# Tethered two-wheeled rover for mapping volcanic fissures

**Who and why**
- Our field group maps inactive fissures too narrow or unsafe for people. We build the robot for our own expeditions: two a year.
- Operators lower it from the rim. It steers along the rock and sends up range images.

**What it carries**
- Depth camera, 178 × 25 × 31 mm, 200 g
- Infrared distance sensor, two 3.2 mm holes 37 mm apart
- Two headlamps, 51 × 40 × 29 mm, 70 g each
- Inertial and wall-temperature sensors
- A live driving view, also in the dark

**Tether (existing, 30 m)**
- 1.6 mm steel rope, USB, network cable and 12 V

**Size and mass, without tether**
- At most 270 mm wide, 340 mm long, 240 mm high over antennas
- At least 60 mm clear under the body
- At most 1.8 kg

**Driving**
- 0.6 m/s on level ground; 7.5 N push along rock
- Stays upright down 7° with a slack tether; on steeper ground the tether is taut
- One hour per charge with the tether bearing the weight
- Radio control. Motors stop if the link is lost, and a person can switch it off by hand

**Loads**
- Tether snatch: 260 N in line or 130 N sideways
- 50 mm drop onto one wheel: 275 N
- Wedged on a ledge: 41 N on one wheel
- Knock on a rim: 70 N sideways
- A jammed wheel must not break the drive

**Environment**
- Sharp basalt, grit, dripping water, up to 35 °C
- Drive and battery sealed; instruments may stay open

**Service**
- Drive and electronics come out without unsoldering

**Maker**
- A university prototype workshop: machine tools, sheet cutting and bending, welding, casting, printers and an electronics bench. Outside firms do heat treatment, coating, grinding and circuit boards; the rest comes from catalogues.

---

**What stops the body from spinning**

A push of 7.5 N at the rock needs a reaction on the body. My first thought is a low-hung body that acts as a pendulum. At the brief's limits, a wheel of 120 mm radius needs 7.5 × 0.12 = 0.9 N·m. A 1.8 kg robot with about 0.55 kg in its wheels has 12.3 N of body weight, so its centre must hang 73 mm below the axle. The 60 mm of clearance allows 60 mm at most, even for a body with no thickness. The pendulum loses, and a trailing tail takes the reaction.

I choose wheels of 175 mm over their teeth and a 38 mm tube on the axle. The tail touches the ground 296 mm behind the wheels' front, and the tether pulls at its tip. Two steel shoes there are skid, rope eye and ballast. By my tally they put the body's centre of mass about 21 mm behind the axle, which holds the tail down with 0.21 N·m. Full reverse torque would beat that, so the controller takes 4 s to stop from full speed, or to reach it backward. Starts ahead and stops from backward take 0.6 s.

A box could house the base, but a lid 164 by 38 mm needs about 400 mm of flat gasket. A tube can be turned, and two O-rings close its ends with about 220 mm of seal.

**Wheels for basalt**

The robot weighs about 15.6 N, but a push at axle height loads the tail with (0.21 + 7.5 × 0.0875) / 0.2085 = 4.2 N. The wheels keep 11.4 N, so 7.5 N of push asks for a friction coefficient near 0.66, and more with the tail's drag. A plain tread won't give that reliably on dust. I pour each disc in polyurethane of 60 Shore D, with 36 hardened steel hooks set in the rim. At four wheels a year, a milled wax mould is enough. Both discs come from one mould and face the same way, so all hooks bite when driving ahead.

A red acetal adapter, 120 mm across and 3 mm thick, backs the disc. Acetal bends on a knock where acrylic would crack. A turned acetal boss centres both on an aluminium hub.

**Torque, jams and bearings**

The push needs 7.5 × 0.0875 / 2 = 0.33 N·m per wheel. A 16 mm brushed motor with 103:1 planetary gearing gives 5.3 mN·m × 103 × 0.72 = 0.39 N·m at 75 rpm. That is 8.9 N for the pair and 0.69 m/s.

A current limit alone protects the motor from a stall, but not the gears from a wheel that is struck. So I add a slip clutch: a bronze plate between two dry linings. Its torque is 2 × 0.35 × 145 N × 5.9 mm = 0.6 N·m. Three disc springs in series keep the force steady as the linings wear, and a fine nut sets it against a torque gauge. Two pins drive the plate through open slots, so bending from the wheel stays off the gearhead's shaft.

A flexible coupling at the wheel would have to carry the bending from a drop, so the hub is rigid and two bearings in the end cap take it. They stand 15.2 mm apart. The worst case is the right wheel, whose hooks stand at its outer edge, 23.5 mm outboard of the nose bearing. There 275 N puts 275 × 38.7 / 15.2 = 700 N on the nose bearing and 425 N on the inner one. Their static ratings are 1,270 N and 840 N. The 70 N side knock puts 70 × 87.5 / 15.2 = 403 N on each.

**Where the rope's pull goes**

I could hang tail and instruments on one printed frame. But a sideways pull of 130 N, 189.5 mm behind the tube's surface, pries on a mounting screw with 130 × 189.5 / 30 = 821 N. That is no load for printed plastic. The tail's aluminium mount therefore seats on the tube, and two M4 screws draw it to a milled spine inside.

The tail is cut from 15 mm acetal sheet, 16 mm high at the root and 12 mm at the tip. At its outer mounting bolt the sideways pull gives about 35 MPa in bending. With the twist added it comes to about 42 MPa, against a yield near 65 MPa. The cable ties pass through lugs on its back, which leaves the main section whole.

The printed ASA harness carries only instruments. Steel sleeves take the preload of its four screws. Two studs on its arms can seat a field cover later.

**Inside the tube**

The spine ties four milled brackets into one chassis with both motors, two lithium cells and the main board. A stop screw in the tube's wall finds a slot in the spine and sets depth and angle. The chassis is wired and soldered on the bench. Motors and cells have plugs, and the driving camera looks out through a window beneath an infrared bar.

The antennas, charging socket and switch sit on a printed nylon hatch, which connects through one keyed plug. Its leads have loops of slack, so it can be held off while the plug goes in. The switch lets the motors run only with its magnet pin pulled out; a broken lead also cuts them.

The tether's USB line uses three 10 m active extensions, with the last repeater tied on the tail. A board behind the depth camera carries the inertial unit, serves the other sensors and supplies a USB hub.

**Order of assembly**

1. Build motor units, chassis, caps with shafts and clutches, and wheels on the bench.
2. Slide the chassis in from the left, then fit both caps.
3. Fit harness, tail and hatch.
4. Add instruments, then wheels, then the tether.

For service, the left wheel, depth camera with its front stops, hatch, tail mount, radial screws and left cap come off, and the chassis slides out.

**Check against the brief**

- Width: met, 242 of 270 mm over the screw tips.
- Length: met, 305 of 340 mm.
- Height: met, about 210 of 240 mm over the whips.
- Clearance: met, 67 mm under the tube's screw heads against 60 mm. At its full length the depth camera's lead would hang in a loop to about 20 mm from the floor and could snag. So it is cut to about 0.2 m, runs behind the instrument board and has a new plug; its data link needs a test.
- Mass: met by tally, about 1.59 of 1.8 kg with the tether's first fittings; to be weighed. My own working budget of 1,386 g is overrun.
- Speed: 0.69 m/s at the motors' rating; to be tested near the end of a charge, when the voltage is lower.
- Push: 8.9 N before the drag of seals and tail, which may take 1.4 N at most. With 4.2 N on the tail, a friction coefficient of 0.4 there takes 1.7 N, so the push would fall short. It needs a slightly stronger gear motor, or its maker's leave to run this one above its rating in short pushes; to be tested.
- Running time: 0.63 Ah / 0.56 A = 1.1 h by estimate; to be tested. At rated torque it is only about 22 minutes.
- Slope with slack tether: about 8.5° at a steady speed, by calculation. Holding back on 7° leaves only 0.21 − 15.6 × 0.0875 × sin 7° = 0.04 N·m for a stop. A 0.6 s stop from full speed would need 1.59 × 0.0875 × 0.69 / 0.6 = 0.16 N·m and lift the tail. The controller's 4 s need 0.024 N·m, and 0.003 for the wheels' spin. Such a stop takes 1.4 m, also when the radio link is lost, so near an edge the driver must creep: at the same rate it stops from 0.2 m/s in 0.12 m. Whether the field group can work with that is open; a shorter stop needs more ballast on the tail. To be tested, once the tail's load is weighed. It has no brake and cannot climb a vertical wall unaided.
- Snatch: the blade holds by calculation, with 42 MPa sideways and 260 × 78.5 / 465 + 260 / 174 = 45 MPa in a level pull, against 65 MPa. The mount's cheeks and screws still need their sum, with twist and preload; a pull test follows.
- Drop and side knock: bearings hold; disc and adapter to be tested.
- Ledge load of 41 N: well inside the bearings, with 41 × 38.7 / 15.2 = 104 N on the nose bearing; the disc's sag is to be tested.
- Jam: the clutch slips at 0.6 N·m, above the gear motor's rated 0.39 N·m, so the gearhead's short-term limit must be confirmed before release; to be tested.
- Sealing, wear on sharp basalt and data over 30 m: to be tested.
- Driving view, radio stop and hand switch: provided; to be tested.
- Depth camera, distance sensor and headlamps: met, with room for 178 × 25 × 31 mm, screws 37 mm apart and pads for two lamps of 51 × 40 × 29 mm. Service: met, as the chassis is unplugged, not unsoldered. The inertial and wall-temperature sensors are provided; to be tested. The thermometer is an infrared type on its own lead: the instrument board faces back along the tether, and it must see the rock. So it sits in front on the right headlamp's tape, and its 35° field passes beside the lamp. The instruments stay open to grit.
- 35 °C: to be tested. PLA softens near 55 °C, which it can reach in strong sun. So harness, sensor bracket and stop are printed in ASA, which stays firm to about 90 °C; it warps more, so the camera's snap fit needs a trial.

There are no wheel encoders, so position along the fissure has to come from matching range images.

design.py (build123d, millimetres) builds the pieces and their assembly, and ends with product, the parts list, where each made piece names the folder of its shop programs. Its other words: bodies: what moves as one, the first standing still; joins: how the copies of a body hold; joints: a tree, each at 0 in the pose drawn; holds_by: the pair that keeps a setting, or hand, or load; rolls: how it runs on the floor; cables: drawn only; order: each copy with the way it comes from, and how far; show: about six seconds of the product at work; along: threaded on before the wire is fixed; yearly: how many are made in a year; spec: the ratings, loads, sizes and flows of such a product; drives: what moves each axis; tolerances: datums, sizes and fits that matter, by piece. Part 1 of 3:

FILE: design.py
"""A tethered two-wheeled robot that maps volcanic fissures, without its field shell.

X runs along the axle toward the robot's left wheel; the robot looks toward -Y.
Body sizes count from the middle of the axle. Drive pieces are built along their own Z,
which is the distance from the middle of the tube; their Y points to the tail.
"""
import functools
from math import copysign, cos, radians, sin, sqrt

from build123d import *


LOW = (Align.CENTER, Align.CENTER, Align.MIN)
HIGH = (Align.CENTER, Align.CENTER, Align.MAX)
SIDES = (1, -1)  # left, right
CHAMFER, LEAD_IN = 0.3, 0.5
M2_CLOSE, M2_CLEAR, M25_CLEAR, M3_CLEAR, M4_CLOSE, M4_CLEAR = 2.2, 2.4, 2.9, 3.4, 4.1, 4.3
TAP_DRILL = {2: 1.6, 2.5: 2.05, 3: 2.5, 4: 3.3}

# Wheel and hooks
WHEEL_D = 175  # over the hooks
AXLE = WHEEL_D / 2
DISC_D, DISC_T, RIM_T, DISC_FLAT_D = 171, 8, 7, 124
DRAFT = 0.3  # on the diameters of rim and holes: 1 degree
WHEEL_X = 106  # inner face of each disc
LIGHT_HOLES, LIGHT_D, LIGHT_PCD = 6, 34, 108
BOLT_HOLES, BOLT_PCD, BOLT_PHASE = 16, 40, 7.5
WHEEL_BOLTS, WASHER_T = 4, 0.5
HOOKS, HOOK_ANGLE = 36, 40  # angle to the rock
HOOK_L, HOOK_W, HOOK_T, HOOK_POINT = 9, 3.6, 1, 1
HOOK_EYE_D, HOOK_EYE_AT = 1.4, 2  # the resin runs through it
WHEEL_TURN = {1: 6.5, -1: 51}
ADAPTER_TURN = {1: 59, -1: 81}
HUB_TURN = 225  # how each hub stands on its adapter: its set screw lies between two wheel screws

# Adapter, centre boss and hub
ADAPTER_D, ADAPTER_T = 120, 3
WINDOWS, WINDOW_IN, WINDOW_OUT, WINDOW_ANGLE, WINDOW_R = 7, 27, 52, 25.5, 1.5
ADAPTER_X = WHEEL_X - ADAPTER_T
BOSS_D, BOSS_BORE, BOSS_PROUD, BOSS_DEEP = 24, 19, 4, 11
BOSS_PLAY = 0.2
BOSS_END = WHEEL_X + DISC_T + BOSS_PROUD
BOSS_COLLAR_D = 28  # it lies in the adapter's bore, between hub and disc
FLANGE_D, FLANGE_T = 2 * WINDOW_IN, 2  # it backs the adapter up to the roots of its spokes
FLANGE_X = ADAPTER_X - FLANGE_T
HUB_BODY_D, HUB_IN, HUB_OUT, HUB_WEB, HUB_SCREW_X = 22, 96.5, BOSS_END - BOSS_DEEP, 2, 99
FLAT_DEPTH = 0.5  # under every set screw
FIT = 0.04  # off a shaft that slides or runs in a stock bore

# Tube and end caps
TUBE_D, TUBE_BORE, TUBE_HALF = 38, 35, 82  # bore and length
TUBE_R = TUBE_D / 2
MOUTH_D, MOUTH_X, MOUTH_CONE = 36, 75.3, 2  # the O-ring passes the screw holes free, then a 14 degree cone squeezes it
CAP_IN, CAP_STEP, CAP_OUT, NOSE_D, NOSE_END = 69.5, 75.5, 83.5, 26, 96
CAP_SCREW_X, CAP_TAP, CAP_DRILL = 78, 5.3, 6.2
DOWEL_D, DOWEL_L, DOWEL_X, DOWEL_HOLE, KEYWAY_W = 2, 6, 80.5, 1.98, 2.1  # clocks the cap in a slot of the tube
GROOVE_X, GROOVE_W, GROOVE_D = 70.7, 2, 32.6  # for an O-ring 32 x 1.5
ORING_BORE, ORING_CORD = 32, 1.5
HOLLOW_D, HOLLOW_W, HOLLOW_DEEP = 26, 4.2, 6  # a ring groove in the cap's inner face saves weight
POCKETS, POCKET_ANGLE, POCKET_W, POCKET_DEEP = 4, 50, 4, 12  # it goes deeper between the screws and the dowel

# Wheel bearings: a 6800 inboard, and a 6900 in the cap's nose, near the wheel
# Each is pressed by its inner ring up to a shoulder of the shaft (k5). The outer rings slide (H7) between the cap's lip and a circlip, free of preload
JOURNAL_D, SEAT_H7, END_PLAY = 10, 0.01, 0.2
PRESS_SEAT_D, PRESS_SEAT_BAND = JOURNAL_D + 0.004, 0.003  # 10 k5 under the inner rings
INBOARD_D, INBOARD_W, INBOARD_X, CAP_LIP_D = 19, 5, 71, 17
OUTBOARD_D, OUTBOARD_W, OUTBOARD_X = 22, 6, 85.7
BEARING_END, NOSE_FLOOR = OUTBOARD_X + OUTBOARD_W, OUTBOARD_X - 0.5
CLIP_GROOVE_D, CLIP_GROOVE_W, CIRCLIP_T, CIRCLIP_W, CIRCLIP_LUG = 23, 1.1, 1, 2.5, 4.2  # DIN 472, 22 x 1
CIRCLIP_X = BEARING_END + END_PLAY
CLIP_GROOVE_X = CIRCLIP_X + CIRCLIP_T - CLIP_GROOVE_W
SEAL_W, SEAL_PRESS, SEAL_LIP_D = 3, 0.1, JOURNAL_D - 0.4

# Gear motor and its brackets
MOTOR_D, MOTOR_FACE, GEAR_L, CAN_L = 16, 51, 23, 24
MOTOR_REAR = MOTOR_FACE - GEAR_L - CAN_L
MOTOR_PILOT_D, MOTOR_PILOT_H, MOTOR_PCD, MOTOR_TAP = 9, 1.5, 13, 3.5
MOTOR_SHAFT_D, MOTOR_SHAFT_L, TERMINAL_AT, TERMINAL_L = 4, 9.5, 5, 2
BRACKET_D, BRACKET_BORE, BRACKET_FLAT = TUBE_BORE - 0.1, MOTOR_D + 0.1, 9.7
FRONT_IN, FRONT_WEB, FRONT_SCREW_X = 45.5, 2.5, 49
FRONT_OUT = MOTOR_FACE + FRONT_WEB
REAR_X, REAR_T, BRACKET_BACK = 10, 8, 11
BOARD_SCREW_Z, SPINE_SCREW_Z = 8, 7  # their blind holes pass beside the motor's seat
BOARD_TAP, BOARD_DRILL = 3.8, 4.5  # the spine's screws likewise
CELL_L, CELL_W, CELL_T, CELL_X, CELL_PAD_T = 84, 16, 5, -2, 0.5
NOTCH_Z, NOTCH_W, NOTCH_R = 9.8, CELL_W + 2 * CELL_PAD_T, 1.6
CELL_Z = NOTCH_Z + CELL_PAD_T

# Spine: it ties the four brackets into one chassis
SPINE_HALF, SPINE_W, SPINE_Y, SEAT_PLAY = 55, 20, 10, 0.05
SPINE_SEATS = [(side * x, width) for side in SIDES for x, width in ((REAR_X, REAR_T), ((FRONT_IN + FRONT_OUT) / 2, FRONT_OUT - FRONT_IN))]
SPINE_SCREWS = [(x, way * SPINE_SCREW_Z) for x, _ in SPINE_SEATS for way in (1, -1)]
SPINE_HEAD_D, SPINE_HEAD_Y = 4.2, 12.8
SPINE_WINDOW_X, SPINE_WINDOW = 30, (26, 11.5, 3.1)
TAIL_SCREW_X = 12.5  # the tail mounting points
STOP_SCREW_X, STOP_FLOOR, STOP_MOUTH_W, STOP_MOUTH_L = -48, 14.6, 5, 3  # a screw in the tube's wall keys the chassis and stops it

# Slip clutch and output shaft
# The plate rubs on two dry linings: 2 x 0.35 x 145 N x 5.9 mm = 0.6 N m. It is set by the nut against a torque gauge;
# three springs in series keep that force within 3 % over 0.1 of wear
CLUTCH_D, DRIVER_X, DRIVER_T = 25, 55.5, 5
PIN_D, PIN_L, PIN_PCD, PIN_SLOT, PIN_HOLE = 2.5, 12, 20, 2.9, 2.48
PIN_PROUD = 8  # each pin is pressed to a gauge on the driver's face, whatever its own length
SHAFT_D, SHOULDER_D, RELIEF_R = 6, 12, 0.5  # under the clutch, and between the bearings
LINING_D, KEY_END = 16, 68.7  # the clutch stands against a step of the shaft, where its flats end
PLATE_T, PLATE_BORE, LINING_T, THRUST_T, KEY_FLATS, KEY_PLAY = 1, 6.2, 0.5, 1, 5.1, 0.15
PLATE_X = KEY_END - THRUST_T - LINING_T - PLATE_T
THRUST_X = PLATE_X - LINING_T - THRUST_T
SPRINGS, SPRING_D, SPRING_BORE, SPRING_T, SPRING_FREE, SPRING_FITTED = 3, 12.5, 6.2, 0.35, 0.8, 0.5  # DIN 2093 C 12.5
NUT_FLATS, NUT_T, NUT_PITCH, THREAD_L = 8, 2, 0.75, 4  # M6 x 0.75
NUT_X = THRUST_X - SPRINGS * SPRING_FITTED - NUT_T
SHAFT_IN, SHAFT_OUT, SHAFT_FLAT_L = DRIVER_X + DRIVER_T + 0.5, HUB_OUT - HUB_WEB, 4.5
END_TAP, END_DRILL = 9.5, 12  # M4, for the screw that clamps the hub on the shaft's end

# Main board, camera and what pierces the tube
MAIN_L, MAIN_W, MAIN_T = 106, 21, 1
MAIN_HOLES = [(-FRONT_SCREW_X, -BOARD_SCREW_Z), (-REAR_X, BOARD_SCREW_Z), (REAR_X, -BOARD_SCREW_Z), (FRONT_SCREW_X, BOARD_SCREW_Z)]
MAIN_HOLE_D, MAIN_SLOT_X, MAIN_SLOT_W, MAIN_SLOT_L = 2.2, 0, 3, 12
FILM_W, FILM_T = 9, 0.1  # keeps the board's copper off the brackets
MAIN_BACK = -BRACKET_FLAT - FILM_T
MAIN_FRONT = MAIN_BACK - MAIN_T
MOTOR_PLUG_AT, MOTOR_PLUG = (11, 0.7), (4.5, 6.6, 1.6)  # Molex Pico-EZmate, four ways, leads toward the slot
BATTERY_PLUG_AT, BATTERY_PLUG, PLUG_PITCH = (34.5, -3), (4.5, 4.2, 1.6), 1.2  # two ways, leads outward
THERMISTOR_PLUG_AT, THERMISTOR_PLUG = (34.5, 3.5), (4.5, 5.4, 1.6)  # three ways: a thermistor at each side, and their common return
LOOM_PADS_X, COAX_PADS_X, LOOM_PADS_Z, LEAD_PITCH = -19.5, -25.5, 8.9, 2  # the hatch socket's leads, along both edges
CAMERA_X, CAMERA_W, CAMERA_H, BARREL_D, BARREL_H = -7, 8, 3, 6, 2.3
BEZEL_D, BEZEL_L, BEZEL_MOUTH, BEZEL_THROAT, GLASS_D, GLASS_T = 13, 2.6, 11, 6, 8, 1
BEZEL_SINK, BEZEL_PLAY = 1.1, 0.1
IR_X0, IR_X1, IR_FRONT, IR_BACK, IR_TOP = -14, 7, -10, 5, 23.2
IR_LEDS, IR_PITCH, IR_LED_D, IR_LED_Z = 4, 4.7, 3, 21.2

# Hatch: a box on the tube's back that carries whips, charging socket and switch, and plugs into the chassis
HATCH_XS, HATCH_BOX_XS, HATCH_W, HATCH_Y, HATCH_LUG_Y = (-81, -18.5), (-74.3, -24.7), 18, 36, 23.5
HATCH_WALL, HATCH_PANEL, HATCH_PLAY, GASKET_T, GASKET_FITTED = 2.3, 3, 0.3, 1, 0.7
HATCH_ROOM_XS, HATCH_ROOM_W = (HATCH_BOX_XS[0] + HATCH_WALL, HATCH_BOX_XS[1] - HATCH_WALL), HATCH_W - 2 * HATCH_WALL
HATCH_SCREW_XS = (-21.5, -CAP_SCREW_X)  # into the spine, and into the right cap
LINK_X, LINK_L, LINK_W, LINK_R, LINK_PLAY, LINK_TOP = -35.5, 16, 6, 2, 0.1, 16.5  # the socket in the spine
LINK_FLANGE, LINK_TONGUE, LINK_GRIP, PORT_W = (8, 1), (13, 3.5, 4.5), (15, 5.5, 5.5), 8
VIDEO_WHIP_X, COMMAND_WHIP_X, CHARGE_X, SWITCH_X = -32, -42, -54.5, -67
JACK_D, JACK_PITCH, JACK_FLATS, JACK_SEAT, JACK_L, JACK_BACK, JACK_NUT_T = 6.35, 25.4 / 36, 8, HATCH_Y - 2, 10, 5, 2  # SMA, 1/4-36
CHARGE_D, CHARGE_PITCH, CHARGE_FLATS, CHARGE_L, CHARGE_BACK, CHARGE_NUT = 10, 0.75, 13, 8, 8, (12, 2.5)  # M8 socket, IEC 61076-2-104
CHARGE_MOUTH, CHARGE_INSERT_D, DUST_CAP = (8, 5), 5.4, (11, 5)  # its M8x1 thread, and the head of the cap that shuts it
FITTING_FLANGE_T = 2
SWITCH_L, SWITCH_BACK, SWITCH_TRAVEL, SWITCH_PIN_D, KNOB_D, KNOB_L, KNOB_EYE_D = 7, 7, 3, 3, 6, 8, 3.5
KNOB_EYE = SWITCH_L + SWITCH_TRAVEL + KNOB_L / 2
PULL_RING_D, PULL_RING_BORE, PULL_RING_W = 20, 16.8, 2.4
IR_SOCKET_AT, IR_STUB_D, IR_STUB_L = (-61, 28.5), 3.5, 4  # the infrared bar plugs into the box's top, clear of board and harness
IR_SOCKET, IR_TONGUE, IR_GRIP = (7, 5, 4.5), (5, 3, 3.5), (7, 5, 4.5)

# Whips
WHIP_D, WHIP_NUT_L, WHIP_THREAD_L, FERRULE_D, FERRULE_L = 1.6, 8, 4.5, 5.5, 7  # on SMA plugs
WHIP_Y = JACK_SEAT + JACK_L - WHIP_THREAD_L
# The corners of each whip's line from its plug: across, back, up; and the radii there
VIDEO_WHIP = [(0, WHIP_NUT_L, 0), (0, 30, 0), (20, 33, 40), (22, 33, 64), (37, 33, 102), (35, 33, 122)], (12, 40, 70, 60)
COMMAND_WHIP = [(0, WHIP_NUT_L, 0), (0, 30, 0), (-27, 33, 38), (30, 33, 94)], (12, 15)

# Harness
HARNESS_HALF, DECK, PAD_Y, WALL_Y = 92.5, 23.5, -22, 22.5
CHANNEL_PLAY = 0.2
GAP_X0, GAP_X1, GAP_BACK = -23, 7.5, 6  # the base camera looks through it
PAD_LOW = {1: -18, -1: -12}
WALL_LOW, TAB_LOW, MOUNT_PLAY = 6, -12, 0.4
ARM_X0, ARM_X1, ARM_FRONT, ARM_T, ARM_GUSSET = 28, 43, -4, 4, 6
BARB_L, BARB_H = 1.8, 0.8  # they hold the sensor until its two stops are screwed on
STUD_W, STUD_H, STUD_Y, STUD_R = 9, 6, 4.5, 2.5  # seats for the field shell
POST_X1, POST_Y0, POST_Y1, SHELF_T = 52, 24.3, 29, 4
CLIP_Y0, CLIP_W, CLIP_T, CLIP_PLAY, CLIP_REACH = -6, 15, 3.3, 0.2, 4
LEAD_WAY_X, LEAD_WAY_W, LEAD_WAY_H = -18.5, 9, 2.5
# Four screws hold the deck on the tube's crest, each through a flanged steel sleeve on a spot face, so that no plastic bears their preload
SLEEVE_D, SLEEVE_L, SLEEVE_FLANGE, SLEEVE_PLAY, SPOT_D, SPOT_Z = 4.5, 2.5, (7, 0.5), 0.3, 5, TUBE_R - 0.2
SLEEVE_SEAT = SPOT_Z + SLEEVE_L
TIE_XS, TIE_W, TIE_T, RIB_W, RIB_Y = (48, 84), 3.6, 1.2, 9, 26.5
INSERT_D, INSERT_L, STANDOFF_D, STANDOFF_H = 3.5, 4, 7, 2.5  # M2.5 heat-set inserts

# Depth sensor
SENSOR_L, SENSOR_H, SENSOR_FRONT, SENSOR_BACK = 178, 25, -7, 24
SENSOR_Z, SENSOR_TOP = DECK + SENSOR_H / 2, DECK + SENSOR_H
SENSOR_FRONT_R, SENSOR_BACK_R = 7, 8
EYE_XS, EYE_D, EYE_DEEP, EYE_GLASS_D = (-31, 17, 44), 20, 3.5, 9  # projector, colour and infrared camera; 75 baseline
EYE_RINGS, EYE_RING_W = (13.5, 17), 0.5  # fine grooves in each eye's funnel
WAIST_X, WAIST_R, WAIST_DEEP = -6, 22, 3
MICROPHONE_X, MICROPHONE_Z, PILOT_LIGHT = 67, SENSOR_Z - 3, (-42, SENSOR_Z + 4)
SENSOR_LEAD_X = -68
STOP_X, STOP_L, STOP_FOOT, STOP_T, STOP_H, STOP_PITCH = 83, 14, 11, 4, 13, 7.5  # the left front stop
STOP_Y = SENSOR_FRONT - 0.1

# Distance sensor on its bracket: Sharp GP2Y0A21, two 3.2 holes 37 apart
RANGER_X, RANGER_Z, RANGER_PITCH, RANGER_Y = -67.5, 38.5, 37, -14.5
RANGER_L, RANGER_H, RANGER_BODY, RANGER_DEEP, EAR_D, EAR_T = 29.5, 13, 6.3, 13.5, 7.5, 1.5
PLUG_W, PLUG_H, PLUG_T, PLUG_Y = 10, 6, 5, 1.5
UPRIGHT_W, UPRIGHT_T, UPRIGHT_TOP, FOOT_T, FOOT_W = 6, 5, 42, 3.5, 6
FOOT_SCREW_PITCH, PILOT_D, PILOT_DEEP = 22, 1.7, 9

# Headlamps. Rows: depth from the back, width, height above and below the lens's axis
LAMP_X, LAMP_Z, LAMP_FULLNESS = 62, 4.5, 0.65
LAMP_ROWS = [(0, 47, 18, 18), (3, 50, 19.5, 19.5), (9, 50.5, 19.5, 20), (16, 50, 17.5, 19), (22, 47, 14.5, 16.5), (26, 39, 12.5, 13.5), (28.5, 27, 10.5, 10.5)]
LAMP_SEAM, LAMP_SEAM_W = 4, 0.4
LENS_W, LENS_H, WING_L, WING_H, LENS_SEAT, LENS_PROUD, MIRROR_T = 31, 23, 47, 11.5, 18, 0.6, 1
LENS_RIM, LENS_CREASE_W, LENS_CREASE_DEEP = 1.2, 0.5, 0.4  # a crease parts the lens's oval from its rim
REFLECTOR_D, REFLECTOR_H, SIDE_LED_X, SIDE_LED_D, SIDE_LED_H = 18, 10, 17.5, 5, 7.5
BUTTON_W, BUTTON_L, BUTTON_AT, BUTTON_SEAT = 24, 12, 12.5, 15
TAPE_T, TAPE_LOW = 0.3, 1
TAPE_SPAN = {1: (42, 90), -1: (-90, GAP_X0)}
TAPE_BACK = {1: -8, -1: RANGER_Y - 0.5}
FOLD_SPAN = {1: (TAPE_SPAN[1][0], STOP_X - STOP_L / 2), -1: TAPE_SPAN[-1]}

# Instrument board and USB hub
BOARD_L, BOARD_W, BOARD_T, BOARD_Z, BOARD_HOLE_D = 104, 30, 1.6, 36.5, 2.7
BOARD_HOLES = [(x, z) for x in (-47, 47) for z in (-11.5, 11.5)]
BOARD_Y = POST_Y1 + STANDOFF_H
BOARD_BACK = BOARD_Y + BOARD_T
# Where the leads plug in, as the robot's X and Z
NETWORK_AT, SUPPLY_AT, HUB_SUPPLY_AT, RANGER_LEAD_AT = (32, BOARD_Z), (3, 26), (47, BOARD_Z), (LEAD_WAY_X, 26)
THERMOMETER_LEAD_AT, INERTIAL_AT, INERTIAL = (-7.6, 26), (-32, BOARD_Z), (15, 12, 1.6)
THERMOMETER_X, THERMOMETER_Z, THERMOMETER, THERMOMETER_CAN = -29.5, 9, (11, 14, 3), (8.2, 4.5)  # on the right tape, beside the headlamp
PH_PITCH, PH_H, JACK, JACK_PLUG = 2, 8, (15.5, 16.5, 16), (11.7, 8, 12)  # JST PH; RJ45
XH_SOCKET, XH_PLUG = (7.4, 5.75, 7), (5.7, 4.1, 2.8)  # JST XH for the tether's 12 V: its plug goes into no other socket
JACK_PEG_D, JACK_PEG_PITCH, JACK_PEG_LOW = 3.45, 11.43, 1.77  # the RJ45 jack's two pegs
HUB_L, HUB_H, HUB_T, HUB_X, HUB_Z = 50, 24, 14, 66, 0
HUB_PORTS = (-9, 0, 9)  # USB-A sockets, 12 x 4.5
USB_W, USB_T, USB_IN, USB_GRIP = 12, 4.5, 11, (8, 16, 19)

# Tail and tether
LENGTH = 305
# A 100 mm slip on 5 m of rope jerks the eye with 260 N in line, or 130 N sideways with the blade's own give
TAIL_T, TAIL_W, TAIL_END_W, TAIL_PLAY, TAIL_BOLT_YS = 15, 16, 12, 0.2, (33, 50)
MOUNT_HALF, MOUNT_Y, CHEEK_T, MOUNT_END = 17.5, 23.5, 4, 56
CHEEK_Z = (TAIL_W + TAIL_PLAY) / 2 + CHEEK_T
TAIL_ROOT, TAIL_KNEE, TAIL_BEND = MOUNT_Y + 0.5, 70, 50
TAIL_EYE_R, EYE_SLEEVE_D = 9, 6
TAIL_EYE = (LENGTH - AXLE - TAIL_EYE_R, TAIL_EYE_R - AXLE)
TAIL_RUN = Vector(0, *TAIL_EYE) - Vector(0, TAIL_KNEE, 0)
TAIL_WAY, TAIL_L = TAIL_RUN.normalized(), TAIL_RUN.length
# Two steel shoes are the rope's eye, the skid, and the weight that keeps the tail down: 0.21 N m in all about the axle
SHOE_T, SHOE_BOLTS, BLADE_SHORT = 3, (14, 27), 7  # from the eye
TAIL_TIES, TIE_HOLE = (56, 88), 4  # from the knee; the ties pass through lugs on the blade's back, so that its section stays whole
TIE_UP, LUG_UP, LUG_TOP, LUG_FOOT, LUG_R = 9.5, 14.5, 7, 22, 4
REPEATER_AT, REPEATER = 46, (16, 11, 52)
REPEATER_UP = LUG_UP + REPEATER[1] / 2
NETWORK_D, USB_D, POWER_D = 4, 4, 3
ROPE_D, THIMBLE_R, THIMBLE_D, THIMBLE_L = 1.6, 5.8, 2.6, 16
THIMBLE_Y = TAIL_EYE[0] + THIMBLE_R - (THIMBLE_D + EYE_SLEEVE_D) / 2
SWAGE_L, SWAGE_YS = 9, (THIMBLE_Y + 20, THIMBLE_Y + 32)
ROPE_END = SWAGE_YS[-1] + SWAGE_L + 2
BRAID_D, BRAID_WALL, BRAID_Y, BRAID_L = 15, 0.6, 268, 40


def slab(*spans):
    """A block between two values on each of X, Y and Z."""
    return Solid.make_box(*[abs(b - a) for a, b in spans], Plane([min(span) for span in spans]))


def facing_back(y):
    """A sketch plane at y whose normal points to the tail; its X is the robot's -X."""
    return Plane((0, y, 0), x_dir=(-1, 0, 0), z_dir=(0, 1, 0))


def facing_front(y):
    """A sketch plane at y whose normal points ahead; its X and Y are the robot's X and Z."""
    return Plane.XZ.offset(-y)


def radial(z, angle, radius):
    """On a drive piece: a point of its rim with Z pointing outward; the angle counts from its X."""
    way = Vector(cos(radians(angle)), sin(radians(angle)), 0)
    return Location(Plane(way * radius + Vector(0, 0, z), x_dir=(0, 0, 1), z_dir=way))


def ring(outside, inside, z, height):
    with BuildPart() as part:
        with BuildSketch(Plane.XY.offset(z)):
            Circle(outside / 2)
            Circle(inside / 2, mode=Mode.SUBTRACT)
        extrude(amount=height)
    return part.part


def turned(outline):
    """A solid turned about Z from an outline of (diameter, z) corners."""
    with BuildPart() as part:
        with BuildSketch(Plane.XZ):
            with BuildLine():
                Polyline(*[(d / 2, z) for d, z in outline], close=True)
            make_face()
        revolve(axis=Axis.Z)
    return part.part


def hexagon(flats, z, height, turn=0):
    with BuildPart() as part:
        with BuildSketch(Plane.XY.offset(z)):
            RegularPolygon(flats / 2, 6, major_radius=False, rotation=turn)
        extrude(amount=height)
    return part.part


def blind_thread(d, tapped_to, drilled_to):
    """The room of a blind tapped hole under z = 0, with the drill's point."""
    core = TAP_DRILL[d]
    return turned([(0, 0), (d, 0), (d, -tapped_to), (core, -tapped_to), (core, -drilled_to), (0, -drilled_to - 0.3 * core)])


# ---------------------------------------------------------------- wheels

def hook_places():
    """Each hook in the disc: its outer face passes through the wheel's circle at the point.

    On the ground it points down and to the tail, so that it bites when the robot drives ahead.
    """
    lean = Vector(-cos(radians(HOOK_ANGLE)), sin(radians(HOOK_ANGLE)), 0)
    inward = Vector(-lean.Y, lean.X, 0)
    root = Vector(0, WHEEL_D / 2, HOOK_W / 2) - lean * HOOK_L
    first = Location(Plane(root, x_dir=lean, z_dir=inward))
    return [Rot(0, 0, 360 / HOOKS * k) * first for k in range(HOOKS)]


@functools.cache
def make_hook():
    with BuildPart() as hook:
        with BuildSketch() as blank:
            Rectangle(HOOK_L, HOOK_W, align=(Align.MIN, Align.CENTER))
            chamfer(blank.vertices().group_by(Axis.X)[-1], HOOK_POINT)
            with Locations((HOOK_EYE_AT, 0)):
                Circle(HOOK_EYE_D / 2, mode=Mode.SUBTRACT)
        extrude(amount=HOOK_T)
    return hook.part


def make_wheel():
    with BuildPart() as wheel:
        add(turned([(BOSS_D, 0), (DISC_D, 0), (DISC_D - DRAFT, RIM_T), (DISC_FLAT_D, DISC_T), (BOSS_D + DRAFT, DISC_T)]))
        with PolarLocations(LIGHT_PCD / 2, LIGHT_HOLES, 90):
            Cone(LIGHT_D / 2, (LIGHT_D + DRAFT) / 2, DISC_T, align=LOW, mode=Mode.SUBTRACT)
        with PolarLocations(BOLT_PCD / 2, BOLT_HOLES, BOLT_PHASE):
            Hole(M25_CLEAR / 2)
        with Locations(*hook_places()):
            add(make_hook(), mode=Mode.SUBTRACT)
    return wheel.part


def make_adapter():
    with BuildSketch() as window:
        Circle(WINDOW_OUT)
        Circle(WINDOW_IN, mode=Mode.SUBTRACT)
        half = radians(WINDOW_ANGLE / 2)
        Polygon((0, 0), *[(ADAPTER_D * cos(half), s * ADAPTER_D * sin(half)) for s in (-1, 1)], align=None, mode=Mode.INTERSECT)
        fillet(window.vertices(), WINDOW_R)
    with BuildPart() as adapter:
        with BuildSketch():
            Circle(ADAPTER_D / 2)
            Circle(BOSS_COLLAR_D / 2, mode=Mode.SUBTRACT)
            with PolarLocations(0, WINDOWS, 90):
                add(window.sketch, mode=Mode.SUBTRACT)
            with PolarLocations(BOLT_PCD / 2, WHEEL_BOLTS):
                Circle(M25_CLEAR / 2, mode=Mode.SUBTRACT)
        extrude(amount=ADAPTER_T)
    return adapter.part


def make_centre_boss():
    """A sleeve on the hub's spigot that centres adapter and disc."""
    with BuildPart() as boss:
        add(ring(BOSS_D - BOSS_PLAY, BOSS_BORE, ADAPTER_X, BOSS_END - ADAPTER_X))
        add(ring(BOSS_COLLAR_D - BOSS_PLAY, BOSS_BORE, ADAPTER_X, ADAPTER_T))
        rims = boss.edges().filter_by(GeomType.CIRCLE).group_by(Axis.Z)
        chamfer(rims[0] + rims[-1], CHAMFER)
    return boss.part


def make_wheel_hub():
    """The end screw clamps its web on the shaft's end, and a set screw on the shaft's flat drives it."""
    spigot = BOSS_BORE - FIT
    with BuildPart() as hub:
        add(turned([(JOURNAL_D, HUB_IN), (HUB_BODY_D, HUB_IN), (HUB_BODY_D, FLANGE_X), (FLANGE_D, FLANGE_X), (FLANGE_D, ADAPTER_X), (spigot, ADAPTER_X),
                    (spigot, HUB_OUT), (M4_CLEAR, HUB_OUT), (M4_CLEAR, SHAFT_OUT), (JOURNAL_D, SHAFT_OUT)]))
        rims = hub.edges().filter_by(GeomType.CIRCLE).group_by(Axis.Z)
        chamfer([*rims[0], rims[-1].sort_by(SortBy.RADIUS)[-1]], CHAMFER)
        with Locations((0, 0, ADAPTER_X)), PolarLocations(BOLT_PCD / 2, WHEEL_BOLTS, HUB_TURN):
            Hole(M25_CLEAR / 2)
        with Locations(radial(HUB_SCREW_X, 0, 0)):
            Cylinder(3 / 2, HUB_BODY_D, align=LOW, mode=Mode.SUBTRACT)  # M3 set screw
    return hub.part


# ---------------------------------------------------------------- the base: tube, caps, drives

TUBE_TOP_HOLES = [side * x for side in SIDES for x in (FRONT_SCREW_X, CAP_SCREW_X)]  # and as many underneath
TUBE_REAR_HOLES = [*[(side * TAIL_SCREW_X, M4_CLEAR) for side in SIDES], *[(x, M25_CLEAR) for x in HATCH_SCREW_XS]]
CAP_SCREWS = (0, 90, 180)  # below, behind for the hatch, above


def port_outline():
    """The opening under the hatch, through which its plug goes in."""
    with BuildSketch() as port:
        RectangleRounded(LINK_L, PORT_W, LINK_R + LINK_PLAY)
    return port.sketch


def make_tube():
    half = [(TUBE_BORE, MOUTH_X - MOUTH_CONE), (MOUTH_D, MOUTH_X), (MOUTH_D, TUBE_HALF), (TUBE_D, TUBE_HALF)]
    with BuildPart() as tube:
        add(turned(half + [(d, -x) for d, x in reversed(half)]), rotation=(0, 90, 0))
        rims = tube.edges().filter_by(GeomType.CIRCLE).group_by(Axis.X)
        chamfer(rims[0] + rims[-1], CHAMFER)
        with Locations(*[(x, 0, 0) for x in TUBE_TOP_HOLES]):
            Hole(M25_CLEAR / 2)
        with Locations(*[(x, 0, SPOT_Z) for x in TUBE_TOP_HOLES]):
            Cylinder(SPOT_D / 2, TUBE_R, align=LOW, mode=Mode.SUBTRACT)
        with BuildSketch(facing_back(0)):
            for x, d in [*TUBE_REAR_HOLES, (STOP_SCREW_X, 2)]:  # the last is tapped M2
                with Locations((-x, 0)):
                    Circle(d / 2)
            with Locations((-LINK_X, 0)):
                add(port_outline())
        extrude(amount=TUBE_D, mode=Mode.SUBTRACT)
        with BuildSketch(facing_front(0)):
            with Locations((CAMERA_X, 0)):
                Circle(BEZEL_D / 2)
            with Locations(*[(side * TUBE_HALF, 0) for side in SIDES]):
                SlotCenterToCenter(2 * (TUBE_HALF - DOWEL_X + CHAMFER), KEYWAY_W)
        extrude(amount=TUBE_D, mode=Mode.SUBTRACT)
    return tube.part


def make_end_cap():
    """The shaft goes in from outside with both its bearings; circlip and seal follow it."""
    spigot, step, inboard, outboard = TUBE_BORE - FIT, MOUTH_D - FIT, INBOARD_D + SEAT_H7, OUTBOARD_D + SEAT_H7
    with BuildPart() as cap:
        add(turned([(CAP_LIP_D, CAP_IN), (spigot, CAP_IN), (spigot, CAP_STEP), (step, CAP_STEP + LEAD_IN), (step, TUBE_HALF), (TUBE_D, TUBE_HALF),
                    (TUBE_D, CAP_OUT), (NOSE_D, CAP_OUT), (NOSE_D, NOSE_END), (outboard, NOSE_END), (outboard, NOSE_FLOOR),
                    (inboard + 2 * LEAD_IN, NOSE_FLOOR), (inboard, NOSE_FLOOR - LEAD_IN), (inboard, INBOARD_X), (CAP_LIP_D, INBOARD_X)]))
        rims = cap.edges().filter_by(GeomType.CIRCLE).group_by(Axis.Z)
        chamfer([rims[0].sort_by(SortBy.RADIUS)[-1], *rims[-1]], CHAMFER)
        add([ring(TUBE_D, GROOVE_D, GROOVE_X, GROOVE_W), ring(HOLLOW_D + HOLLOW_W, HOLLOW_D - HOLLOW_W, CAP_IN, HOLLOW_DEEP),
             ring(CLIP_GROOVE_D, INBOARD_D, CLIP_GROOVE_X, CLIP_GROOVE_W)], mode=Mode.SUBTRACT)
        with BuildSketch(Plane.XY.offset(CAP_IN)), PolarLocations(0, POCKETS, 180 / POCKETS):
            SlotArc(Edge.make_circle(HOLLOW_D / 2, start_angle=-POCKET_ANGLE / 2, end_angle=POCKET_ANGLE / 2), POCKET_W)
        extrude(amount=POCKET_DEEP, mode=Mode.SUBTRACT)
        with Locations(*[radial(CAP_SCREW_X, angle, step / 2) for angle in CAP_SCREWS]):
            add(blind_thread(2.5, CAP_TAP, CAP_DRILL), mode=Mode.SUBTRACT)
        with Locations(radial(DOWEL_X, -90, TUBE_R)):
            add(turned([(0, 0), (DOWEL_HOLE, 0), (DOWEL_HOLE, -DOWEL_L - 0.5), (0, -DOWEL_L - 1.5)]), mode=Mode.SUBTRACT)
    return cap.part


def bracket_outline():
    """A disc in the tube's bore, with a flat in front for the main board and one behind for the spine."""
    with BuildSketch() as outline:
        Circle(BRACKET_D / 2)
        with Locations((0, -BRACKET_FLAT)):
            Rectangle(TUBE_D, BRACKET_FLAT + BRACKET_BACK, align=(Align.CENTER, Align.MIN), mode=Mode.INTERSECT)
    return outline.sketch


def bracket_blank(start, end, board_screw):
    """The outline between two levels, chamfered where it slides in the tube, with the threads for spine and board."""
    with BuildPart() as blank:
        with Locations((0, 0, start)):
            Cylinder(BRACKET_D / 2, end - start, align=LOW)
        chamfer(blank.edges().filter_by(GeomType.CIRCLE), LEAD_IN)
        extrude(Plane.XY.offset(start) * bracket_outline(), end - start, mode=Mode.INTERSECT)
        with Locations(*[Pos(way * SPINE_SCREW_Z, 0, 0) * radial((start + end) / 2, 90, BRACKET_BACK) for way in (1, -1)],
                       Pos(board_screw[0], 0, 0) * radial(board_screw[1], -90, BRACKET_FLAT)):
            add(blind_thread(2, BOARD_TAP, BOARD_DRILL), mode=Mode.SUBTRACT)
    return blank.part


def make_front_bracket():
    with BuildPart() as bracket:
        add(bracket_blank(FRONT_IN, FRONT_OUT, (-BOARD_SCREW_Z, FRONT_SCREW_X)))
        with Locations(Pos(0, 0, FRONT_IN) * Rot(180, 0, 0)):
            CounterBoreHole(MOTOR_PILOT_D / 2, BRACKET_BORE / 2, MOTOR_FACE - FRONT_IN)
        chamfer(bracket.edges(Select.LAST).sort_by(Axis.Z)[0], LEAD_IN)
        with Locations((0, 0, FRONT_OUT)), PolarLocations(MOTOR_PCD / 2, 4, 45):
            Hole(M2_CLOSE / 2)
        with Locations(radial(FRONT_SCREW_X, 0, 0)):
            Hole(2.5 / 2)  # M2.5, above and below
    return bracket.part


def make_rear_bracket():
    with BuildPart() as bracket:
        add(bracket_blank(REAR_X - REAR_T / 2, REAR_X + REAR_T / 2, (BOARD_SCREW_Z, REAR_X)))
        with Locations((0, 0, REAR_X + REAR_T / 2)):
            CounterSinkHole(BRACKET_BORE / 2, BRACKET_BORE / 2 + LEAD_IN, counter_sink_angle=90)
        with BuildSketch(Plane.XY.offset(REAR_X)), PolarLocations(NOTCH_Z + TUBE_R / 2, 2):
            RectangleRounded(TUBE_R, NOTCH_W, NOTCH_R)  # the cells lie in these
        extrude(amount=REAR_T, both=True, mode=Mode.SUBTRACT)
    return bracket.part


def spine_pockets():
    """The seat of the hatch's socket, and a window that saves weight; X is the robot's."""
    with BuildSketch() as pockets:
        with Locations((LINK_X, 0)):
            RectangleRounded(LINK_L + LINK_PLAY, LINK_W + LINK_PLAY, LINK_R + LINK_PLAY / 2)
        with Locations((SPINE_WINDOW_X, 0)):
            RectangleRounded(*SPINE_WINDOW)
    return pockets.sketch


def make_spine():
    """A strip of the tube's bore with a seat for each bracket. The slot in its leading end finds the stop screw."""
    with BuildPart() as spine:
        Cylinder(BRACKET_D / 2, 2 * SPINE_HALF, rotation=(0, 90, 0))
        chamfer(spine.edges().filter_by(GeomType.CIRCLE), LEAD_IN)
        add(slab((-SPINE_HALF, SPINE_HALF), (SPINE_Y, TUBE_R), (-SPINE_W / 2, SPINE_W / 2)), mode=Mode.INTERSECT)
        for x, width in SPINE_SEATS:
            with Locations((x, BRACKET_BACK, 0)):
                Box(width + SEAT_PLAY, TUBE_R, TUBE_D, align=(Align.CENTER, Align.MAX, Align.CENTER), mode=Mode.SUBTRACT)
        extrude(facing_front(TUBE_R) * spine_pockets(), TUBE_R, mode=Mode.SUBTRACT)
        with BuildSketch(facing_front(TUBE_R)):
            SlotCenterPoint((-SPINE_HALF, 0), (STOP_SCREW_X, 0), KEYWAY_W)
            Polygon((-SPINE_HALF, STOP_MOUTH_W / 2), (-SPINE_HALF, -STOP_MOUTH_W / 2), (STOP_MOUTH_L - SPINE_HALF, -KEYWAY_W / 2),
                    (STOP_MOUTH_L - SPINE_HALF, KEYWAY_W / 2), align=None)
        extrude(amount=TUBE_R - STOP_FLOOR, mode=Mode.SUBTRACT)
        with Locations(facing_back(TUBE_R)):
            with Locations(*[(-x, z) for x, z in SPINE_SCREWS]):
                CounterBoreHole(M2_CLOSE / 2, SPINE_HEAD_D / 2, TUBE_R - SPINE_HEAD_Y)
            with Locations(*[(side * TAIL_SCREW_X, 0) for side in SIDES]):
                Hole(4 / 2)  # M4
            with Locations((-HATCH_SCREW_XS[0], 0)):
                Hole(2.5 / 2)  # M2.5
    return spine.part


def make_gear_motor():
    """16 mm brushed motor with a three-stage planetary head; its face is on z = 0."""
    with BuildPart() as motor:
        Cylinder(MOTOR_D / 2, GEAR_L + CAN_L, align=HIGH)
        chamfer(motor.edges(), CHAMFER)
        for seam in (5, GEAR_L):
            add(ring(MOTOR_D, MOTOR_D - 0.6, -seam, 0.4), mode=Mode.SUBTRACT)
        Cylinder(MOTOR_PILOT_D / 2 - FIT / 2, MOTOR_PILOT_H, align=LOW)
        Cylinder(MOTOR_SHAFT_D / 2 + 0.05, 8, mode=Mode.SUBTRACT)
        with PolarLocations(MOTOR_PCD / 2, 4, 45):
            Cylinder(2 / 2, MOTOR_TAP, align=HIGH, mode=Mode.SUBTRACT)
        with Locations((0, 0, -GEAR_L - CAN_L)), PolarLocations(TERMINAL_AT, 2):
            Box(0.4, 1.6, TERMINAL_L, align=HIGH)
    return motor.part


def make_gear_motor_shaft():
    with BuildPart() as shaft:
        with Locations((0, 0, -4)):
            Cylinder((MOTOR_SHAFT_D - FIT / 2) / 2, MOTOR_SHAFT_L + 4, align=LOW)
        chamfer(shaft.edges().sort_by(Axis.Z)[-1], CHAMFER)
        with Locations((MOTOR_SHAFT_D / 2 - FLAT_DEPTH, 0, MOTOR_SHAFT_L)):
            Box(2, MOTOR_SHAFT_D, 7, align=(Align.MIN, Align.CENTER, Align.MAX), mode=Mode.SUBTRACT)
    return shaft.part


def make_clutch_driver():
    with BuildPart() as driver:
        add(ring(CLUTCH_D, MOTOR_SHAFT_D, DRIVER_X, DRIVER_T))
        chamfer(driver.edges().filter_by(GeomType.CIRCLE), CHAMFER)
        with Locations((0, 0, DRIVER_X)), PolarLocations(PIN_PCD / 2, 2, 90):
            Hole(PIN_HOLE / 2)
        with Locations(radial(DRIVER_X + DRIVER_T / 2, 0, 0)):
            Cylinder(3 / 2, CLUTCH_D, align=LOW, mode=Mode.SUBTRACT)  # M3 set screw
    return driver.part


def make_clutch_plate():
    with BuildPart() as plate:
        with BuildSketch():
            Circle(CLUTCH_D / 2)
            Circle(PLATE_BORE / 2, mode=Mode.SUBTRACT)
            with PolarLocations(CLUTCH_D / 2, 2, 90):
                SlotCenterToCenter(CLUTCH_D - PIN_PCD + 0.4, PIN_SLOT, mode=Mode.SUBTRACT)
        extrude(amount=PLATE_T)
    return plate.part


def make_clutch_washer():
    """One lies behind each lining. Two flats key it to the shaft, so that springs and nut never turn on it."""
    with BuildSketch() as key:
        Circle(PLATE_BORE / 2)
        Rectangle(LINING_D, KEY_FLATS + KEY_PLAY, mode=Mode.INTERSECT)
    with BuildPart() as washer:
        with BuildSketch():
            Circle(LINING_D / 2)
            add(key.sketch, mode=Mode.SUBTRACT)
        extrude(amount=THRUST_T)
    return washer.part


def make_output_shaft():
    """The clutch sits on its inner end and the hub on its outer; a bearing is pressed on from each end."""
    neck, slim, shoulder = SHAFT_D - FIT, JOURNAL_D - FIT, INBOARD_X + INBOARD_W
    with BuildPart() as shaft:
        add(turned([(0, SHAFT_IN), (neck, SHAFT_IN), (neck, KEY_END), (JOURNAL_D - 2 * CHAMFER, KEY_END), (PRESS_SEAT_D, KEY_END + CHAMFER),
                    (PRESS_SEAT_D, shoulder), (SHOULDER_D, shoulder), (SHOULDER_D, OUTBOARD_X), (PRESS_SEAT_D, OUTBOARD_X), (PRESS_SEAT_D, BEARING_END),
                    (slim, BEARING_END), (slim, SHAFT_OUT), (0, SHAFT_OUT)]))
        chamfer(shaft.edges().sort_by(Axis.Z)[0], CHAMFER)
        chamfer(shaft.edges().sort_by(Axis.Z)[-1], 2 * CHAMFER)  # leads the shaft through the seal
        with BuildSketch(Plane.XZ), Locations(*[(JOURNAL_D / 2 + RELIEF_R, z) for z in (shoulder - RELIEF_R, OUTBOARD_X + RELIEF_R)]):
            SlotCenterToCenter(2 * RELIEF_R, 2 * RELIEF_R)
        revolve(axis=Axis.Z, mode=Mode.SUBTRACT)  # the grinding wheel runs out here
        for side in SIDES:
            add(slab((-SHAFT_D, SHAFT_D), (side * KEY_FLATS / 2, side * SHAFT_D), (SHAFT_IN, KEY_END)), mode=Mode.SUBTRACT)
        with Locations((JOURNAL_D / 2 - FLAT_DEPTH, 0, HUB_SCREW_X)):
            Box(JOURNAL_D, JOURNAL_D, SHAFT_FLAT_L, align=(Align.MIN, Align.CENTER, Align.CENTER), mode=Mode.SUBTRACT)
        with Locations((0, 0, SHAFT_OUT)):
            add(blind_thread(4, END_TAP, END_DRILL), mode=Mode.SUBTRACT)
    return shaft.part


def make_disc_spring():  # drawn free, about its middle: the nut presses each 0.3 flatter
    half = SPRING_FREE / 2
    return turned([(SPRING_D, -half), (SPRING_D, SPRING_T - half), (SPRING_BORE, half), (SPRING_BORE, half - SPRING_T)])


def bearing_rings(outside, width, land):
    """The inner ring, and the outer one with the balls and both seals."""
    with BuildPart() as outer:
        add(ring(outside, land + 0.5, 0, width))
        chamfer(outer.edges().filter_by(GeomType.CIRCLE).group_by(SortBy.RADIUS)[-1], CHAMFER)
    return ring(land, JOURNAL_D, 0, width), outer.part


def make_circlip():  # drawn in its groove
    gap, eye = 4, 2
    with BuildPart() as clip:
        with BuildSketch():
            Circle(CLIP_GROOVE_D / 2)
            Circle(CLIP_GROOVE_D / 2 - CIRCLIP_W, mode=Mode.SUBTRACT)
            lugs = PolarLocations((CLIP_GROOVE_D - CIRCLIP_LUG) / 2 - 0.1, 2, -25, 100)
            with lugs:
                Circle(CIRCLIP_LUG / 2)
                Circle(eye / 2, mode=Mode.SUBTRACT)
            Rectangle(CLIP_GROOVE_D, gap, align=(Align.MIN, Align.CENTER), mode=Mode.SUBTRACT)
        extrude(amount=CIRCLIP_T)
    return clip.part


def make_shaft_seal():  # its lip drawn free, 0.2 into the shaft
    outside = OUTBOARD_D + SEAL_PRESS
    return turned([(outside, 0), (outside, SEAL_W), (19.5, SEAL_W), (19.5, 1.2), (12.4, 1.2), (11.6, SEAL_W), (SEAL_LIP_D, 0.8 * SEAL_W), (10.6, 0)])


def make_o_ring():  # drawn round: the tube squeezes it by a fifth
    with BuildPart() as seal:
        Torus((GROOVE_D + ORING_CORD) / 2, ORING_CORD / 2)
    return seal.part


def make_cell():
    with BuildPart() as cell:
        Box(CELL_L, CELL_W, CELL_T, align=LOW)
        fillet(cell.edges().filter_by(Axis.X), NOTCH_R)
    return cell.part


def make_cell_pad():  # keeps the pouch off the bracket
    with BuildPart() as pad:
        Box(REAR_T, NOTCH_W, CELL_T, align=LOW)
        fillet(pad.edges().filter_by(Axis.X).group_by(Axis.Z)[0], NOTCH_R)
        with BuildSketch(Plane.YZ), Locations((0, CELL_PAD_T + CELL_T)):
            RectangleRounded(CELL_W, 2 * CELL_T, NOTCH_R)
        extrude(amount=REAR_T, both=True, mode=Mode.SUBTRACT)
    return pad.part


def make_main_board():
    with BuildPart() as board:
        with BuildSketch():
            RectangleRounded(MAIN_L, MAIN_W, 1)
            with Locations(*MAIN_HOLES):
                Circle(MAIN_HOLE_D / 2, mode=Mode.SUBTRACT)
            with Locations((MAIN_SLOT_X, 0)):
                SlotOverall(MAIN_SLOT_L, MAIN_SLOT_W, rotation=90, mode=Mode.SUBTRACT)  # the motor leads pass here
        extrude(amount=MAIN_T)
    return board.part


def make_board_film():
    with BuildPart() as film:
        with BuildSketch():
            Rectangle(FILM_W, MAIN_W)
            with Locations((0, BOARD_SCREW_Z)):
                Circle(M2_CLEAR / 2, mode=Mode.SUBTRACT)
        extrude(amount=FILM_T)
    return film.part


def make_camera():
    with BuildPart() as camera:
        Box(CAMERA_W, CAMERA_W, CAMERA_H, align=LOW)
        Cylinder(BARREL_D / 2, CAMERA_H + BARREL_H, align=LOW)
        with Locations((0, 0, CAMERA_H + BARREL_H)):
            Cone(1, 2.2, 0.8, align=HIGH, mode=Mode.SUBTRACT)
    return camera.part

def make_bezel():
    """z = 0 is its inner face, which takes the window."""
    with BuildPart() as bezel:
        Cylinder((BEZEL_D - BEZEL_PLAY) / 2, BEZEL_L, align=LOW)
        Cylinder(GLASS_D / 2, GLASS_T, align=LOW, mode=Mode.SUBTRACT)
        with Locations((0, 0, BEZEL_L)):
            Hole(BEZEL_THROAT / 2)
            Cone(BEZEL_THROAT / 2, BEZEL_MOUTH / 2, BEZEL_SINK, align=HIGH, mode=Mode.SUBTRACT)
    return bezel.part


def make_window():
    with BuildPart() as glass:
        Cylinder((GLASS_D - 0.1) / 2, GLASS_T, align=LOW)
    return glass.part


def make_infrared_bar():
    with BuildPart() as bar:
        add(slab((IR_X0, IR_X1), (IR_FRONT, IR_BACK), (TUBE_R / 2, IR_TOP)))
        fillet(bar.edges().group_by(Axis.Z)[-1], 0.4)
        Cylinder(TUBE_R, 2 * TUBE_HALF, rotation=(0, 90, 0), mode=Mode.SUBTRACT)
    return bar.part


def make_infrared_leds():
    with BuildPart() as leds:
        with GridLocations(IR_PITCH, 0, IR_LEDS, 1):
            Cylinder(IR_LED_D / 2, 1.5, align=LOW)
        fillet(leds.edges().group_by(Axis.Z)[-1], 1.1)
        Box(IR_PITCH * IR_LEDS, IR_LED_D + 0.2, 0.3, align=LOW)
    return leds.part


def make_antenna_plug():  # its mouth is on z = 0
    with BuildPart() as plug:
        add(hexagon(JACK_FLATS, 0, WHIP_NUT_L, 90))
        Cylinder(JACK_D / 2, WHIP_THREAD_L, align=LOW, mode=Mode.SUBTRACT)
        with Locations((0, 0, WHIP_NUT_L)):
            Cone(FERRULE_D / 2, WHIP_D, FERRULE_L, align=LOW)
            Cylinder(WHIP_D / 2, FERRULE_L, align=LOW, mode=Mode.SUBTRACT)
    return plug.part


def whip(line, bends):
    """Coated steel rope, crimped in the ferrule of a plug whose mouth is on y = 0."""
    with BuildPart() as antenna:
        with BuildLine() as path:
            FilletPolyline(*line, radius=bends)
        with BuildSketch(facing_back(WHIP_NUT_L)):
            Circle(WHIP_D / 2)
        sweep(path=path.line)
    return antenna.part


def make_video_antenna():
    return whip(*VIDEO_WHIP)


def make_command_antenna():
    return whip(*COMMAND_WHIP)


def saddle(radius, span):
    """A round bar about the tube's axis, between two values of X."""
    return Solid.make_cylinder(radius, span[1] - span[0], Plane.YZ.offset(span[0]))


def hatch_room():
    return slab(HATCH_ROOM_XS, (0, HATCH_Y - HATCH_PANEL), (-HATCH_ROOM_W / 2, HATCH_ROOM_W / 2))


def make_hatch():
    """Its two lugs seat on the tube and leave the gasket its height. Each fitting's hexagon is held against turning."""
    across, small = (-HATCH_W / 2, HATCH_W / 2), [(-x, 0) for x in (VIDEO_WHIP_X, COMMAND_WHIP_X, SWITCH_X)]
    with BuildPart() as hatch:
        add(slab(HATCH_BOX_XS, (TUBE_R / 2, HATCH_Y), across))
        fillet(hatch.edges().group_by(Axis.Y)[-1], 1)
        add(slab(HATCH_XS, (TUBE_R / 2, HATCH_LUG_Y), across))
        add([saddle(TUBE_R, HATCH_XS), saddle(TUBE_R + GASKET_FITTED, HATCH_BOX_XS), hatch_room()], mode=Mode.SUBTRACT)
        with Locations(facing_back(JACK_SEAT)):
            with Locations(*small):
                Hole((JACK_D + HATCH_PLAY) / 2)
                add(hexagon(JACK_FLATS + HATCH_PLAY, 0, -FITTING_FLANGE_T, 90), mode=Mode.SUBTRACT)
            with Locations((-CHARGE_X, 0)):
                Hole((CHARGE_D + HATCH_PLAY) / 2)
            with Locations(*[(-x, 0) for x in HATCH_SCREW_XS]):
                Hole(M25_CLEAR / 2)
        with Locations((*IR_SOCKET_AT, 0)):
            Cylinder((IR_STUB_D + HATCH_PLAY) / 2, HATCH_W, align=LOW, mode=Mode.SUBTRACT)
    return hatch.part


def make_hatch_gasket():  # drawn free: the hatch squeezes it by 30 %
    with BuildPart() as gasket:
        add(saddle(TUBE_R + GASKET_T, HATCH_BOX_XS))
        add(slab(HATCH_BOX_XS, (0, HATCH_Y), (-HATCH_W / 2, HATCH_W / 2)), mode=Mode.INTERSECT)
        add([saddle(TUBE_R, HATCH_XS), hatch_room()], mode=Mode.SUBTRACT)
    return gasket.part


def keyed_tongue(size, play):
    """The section of a plug's tongue: one corner is cut off, so that it goes in one way only."""
    with BuildSketch() as tongue:
        Rectangle(size[0] + play, size[1] + play)
        chamfer(tongue.vertices().sort_by_distance(size[:2])[0], 1)
    return tongue.sketch


def make_hatch_socket():  # z = 0 is its mouth, which stays inside the tube's bore
    with BuildPart() as socket:
        with BuildSketch():
            RectangleRounded(LINK_L, LINK_W, LINK_R)
        extrude(amount=SPINE_Y - LINK_TOP)
        with Locations((0, 0, SPINE_Y - LINK_TOP)):
            Box(LINK_L, *LINK_FLANGE, align=HIGH)
        extrude(keyed_tongue(LINK_TONGUE, LINK_PLAY), LINK_TONGUE[2], dir=(0, 0, -1), mode=Mode.SUBTRACT)
    return socket.part


def keyed_plug(grip, tongue):
    with BuildPart() as plug:
        Box(*grip, align=LOW)
        fillet(plug.edges().filter_by(Axis.Z), 1)
        extrude(keyed_tongue(tongue, 0), tongue[2], dir=(0, 0, -1))
    return plug.part


def make_infrared_socket():  # z = 0 is its mouth; the stub is bonded through the hatch's wall
    with BuildPart() as socket:
        Box(*IR_SOCKET, align=HIGH)
        fillet(socket.edges().filter_by(Axis.Z), 1)
        Cylinder(IR_STUB_D / 2, IR_SOCKET[2] + IR_STUB_L, align=HIGH)
        extrude(keyed_tongue(IR_TONGUE, LINK_PLAY), IR_TONGUE[2], dir=(0, 0, -1), mode=Mode.SUBTRACT)
    return socket.part


def bulkhead(d, length, flats, turn, back_d, back):
    """A threaded bush with a hexagon behind the panel; z = 0 is the face that bears on it."""
    with BuildPart() as fitting:
        Cylinder(d / 2, length, align=LOW)
        add(hexagon(flats, 0, -FITTING_FLANGE_T, turn))
        Cylinder(back_d / 2, back, align=HIGH)
    return fitting.part


def make_antenna_jack():
    with BuildPart() as jack:
        add(bulkhead(JACK_D, JACK_L, JACK_FLATS, 90, 4, JACK_BACK))
        add(ring(4.6, 1.3, JACK_L - 1.9, 1.9), mode=Mode.SUBTRACT)
    return jack.part


def make_charging_socket():
    with BuildPart() as socket:
        add(bulkhead(CHARGE_D, CHARGE_L, CHARGE_FLATS, 0, 9, CHARGE_BACK))
        add(ring(CHARGE_MOUTH[0], CHARGE_INSERT_D, CHARGE_L, -CHARGE_MOUTH[1]), mode=Mode.SUBTRACT)
        with Locations((0, 0, CHARGE_L)), PolarLocations(1.7, 4, 45):
            Cylinder(0.55, CHARGE_MOUTH[1], align=HIGH, mode=Mode.SUBTRACT)
    return socket.part


def make_dust_cap():  # z = 0 is the face that seals on the socket's mouth
    with BuildPart() as cap:
        Cylinder(DUST_CAP[0] / 2, DUST_CAP[1], align=LOW)
        chamfer(cap.edges().sort_by(Axis.Z)[-1], LEAD_IN)
        with PolarLocations(DUST_CAP[0] / 2 + 0.4, 10):
            Cylinder(1, DUST_CAP[1], align=LOW, mode=Mode.SUBTRACT)  # flutes for the fingers
        add(ring(CHARGE_MOUTH[0], CHARGE_INSERT_D + 0.4, 0, 1 - CHARGE_MOUTH[1]))
    return cap.part


def pin_section(z, play):
    """Two flats keep the activation pin's magnet toward the Hall sensor."""
    with BuildSketch(Plane.XY.offset(z)) as section:
        Circle((SWITCH_PIN_D + play) / 2)
        Rectangle(KNOB_D, SWITCH_PIN_D - 2 * FLAT_DEPTH + play, mode=Mode.INTERSECT)
    return section.sketch


def make_pin_switch():
    with BuildPart() as switch:
        add(bulkhead(JACK_D, SWITCH_L, JACK_FLATS, 90, 7, SWITCH_BACK))
        extrude(pin_section(1 - SWITCH_BACK, 0.1), SWITCH_BACK + SWITCH_L, mode=Mode.SUBTRACT)
    return switch.part


def make_activation_pin():  # drawn pulled out: the robot is on
    tip, knob = 1 - SWITCH_BACK + SWITCH_TRAVEL, SWITCH_L + SWITCH_TRAVEL
    with BuildPart() as pin:
        extrude(pin_section(tip, 0), knob - tip)
        with Locations((0, 0, knob)):
            Cylinder(KNOB_D / 2, KNOB_L, align=LOW)
        fillet(pin.edges().sort_by(Axis.Z)[-1], 1)
        with Locations(radial(KNOB_EYE, 0, 0)):
            Hole(KNOB_EYE_D / 2)
    return pin.part


def make_pull_ring():  # its two turns drawn as one
    with BuildPart() as pull:
        add(ring(PULL_RING_D, PULL_RING_BORE, -PULL_RING_W / 2, PULL_RING_W))
        fillet(pull.edges().filter_by(GeomType.CIRCLE), 0.5)
    return pull.part


# ---------------------------------------------------------------- harness and payload

STOP_SCREWS = [(side * STOP_PITCH / 2, -(STOP_FOOT + STOP_T) / 2) for side in SIDES]
FOOT_SCREWS = [*[(RANGER_X + side * FOOT_SCREW_PITCH / 2, RANGER_Y + FOOT_W / 2) for side in SIDES], *[(STOP_X + x, STOP_Y + y) for x, y in STOP_SCREWS]]
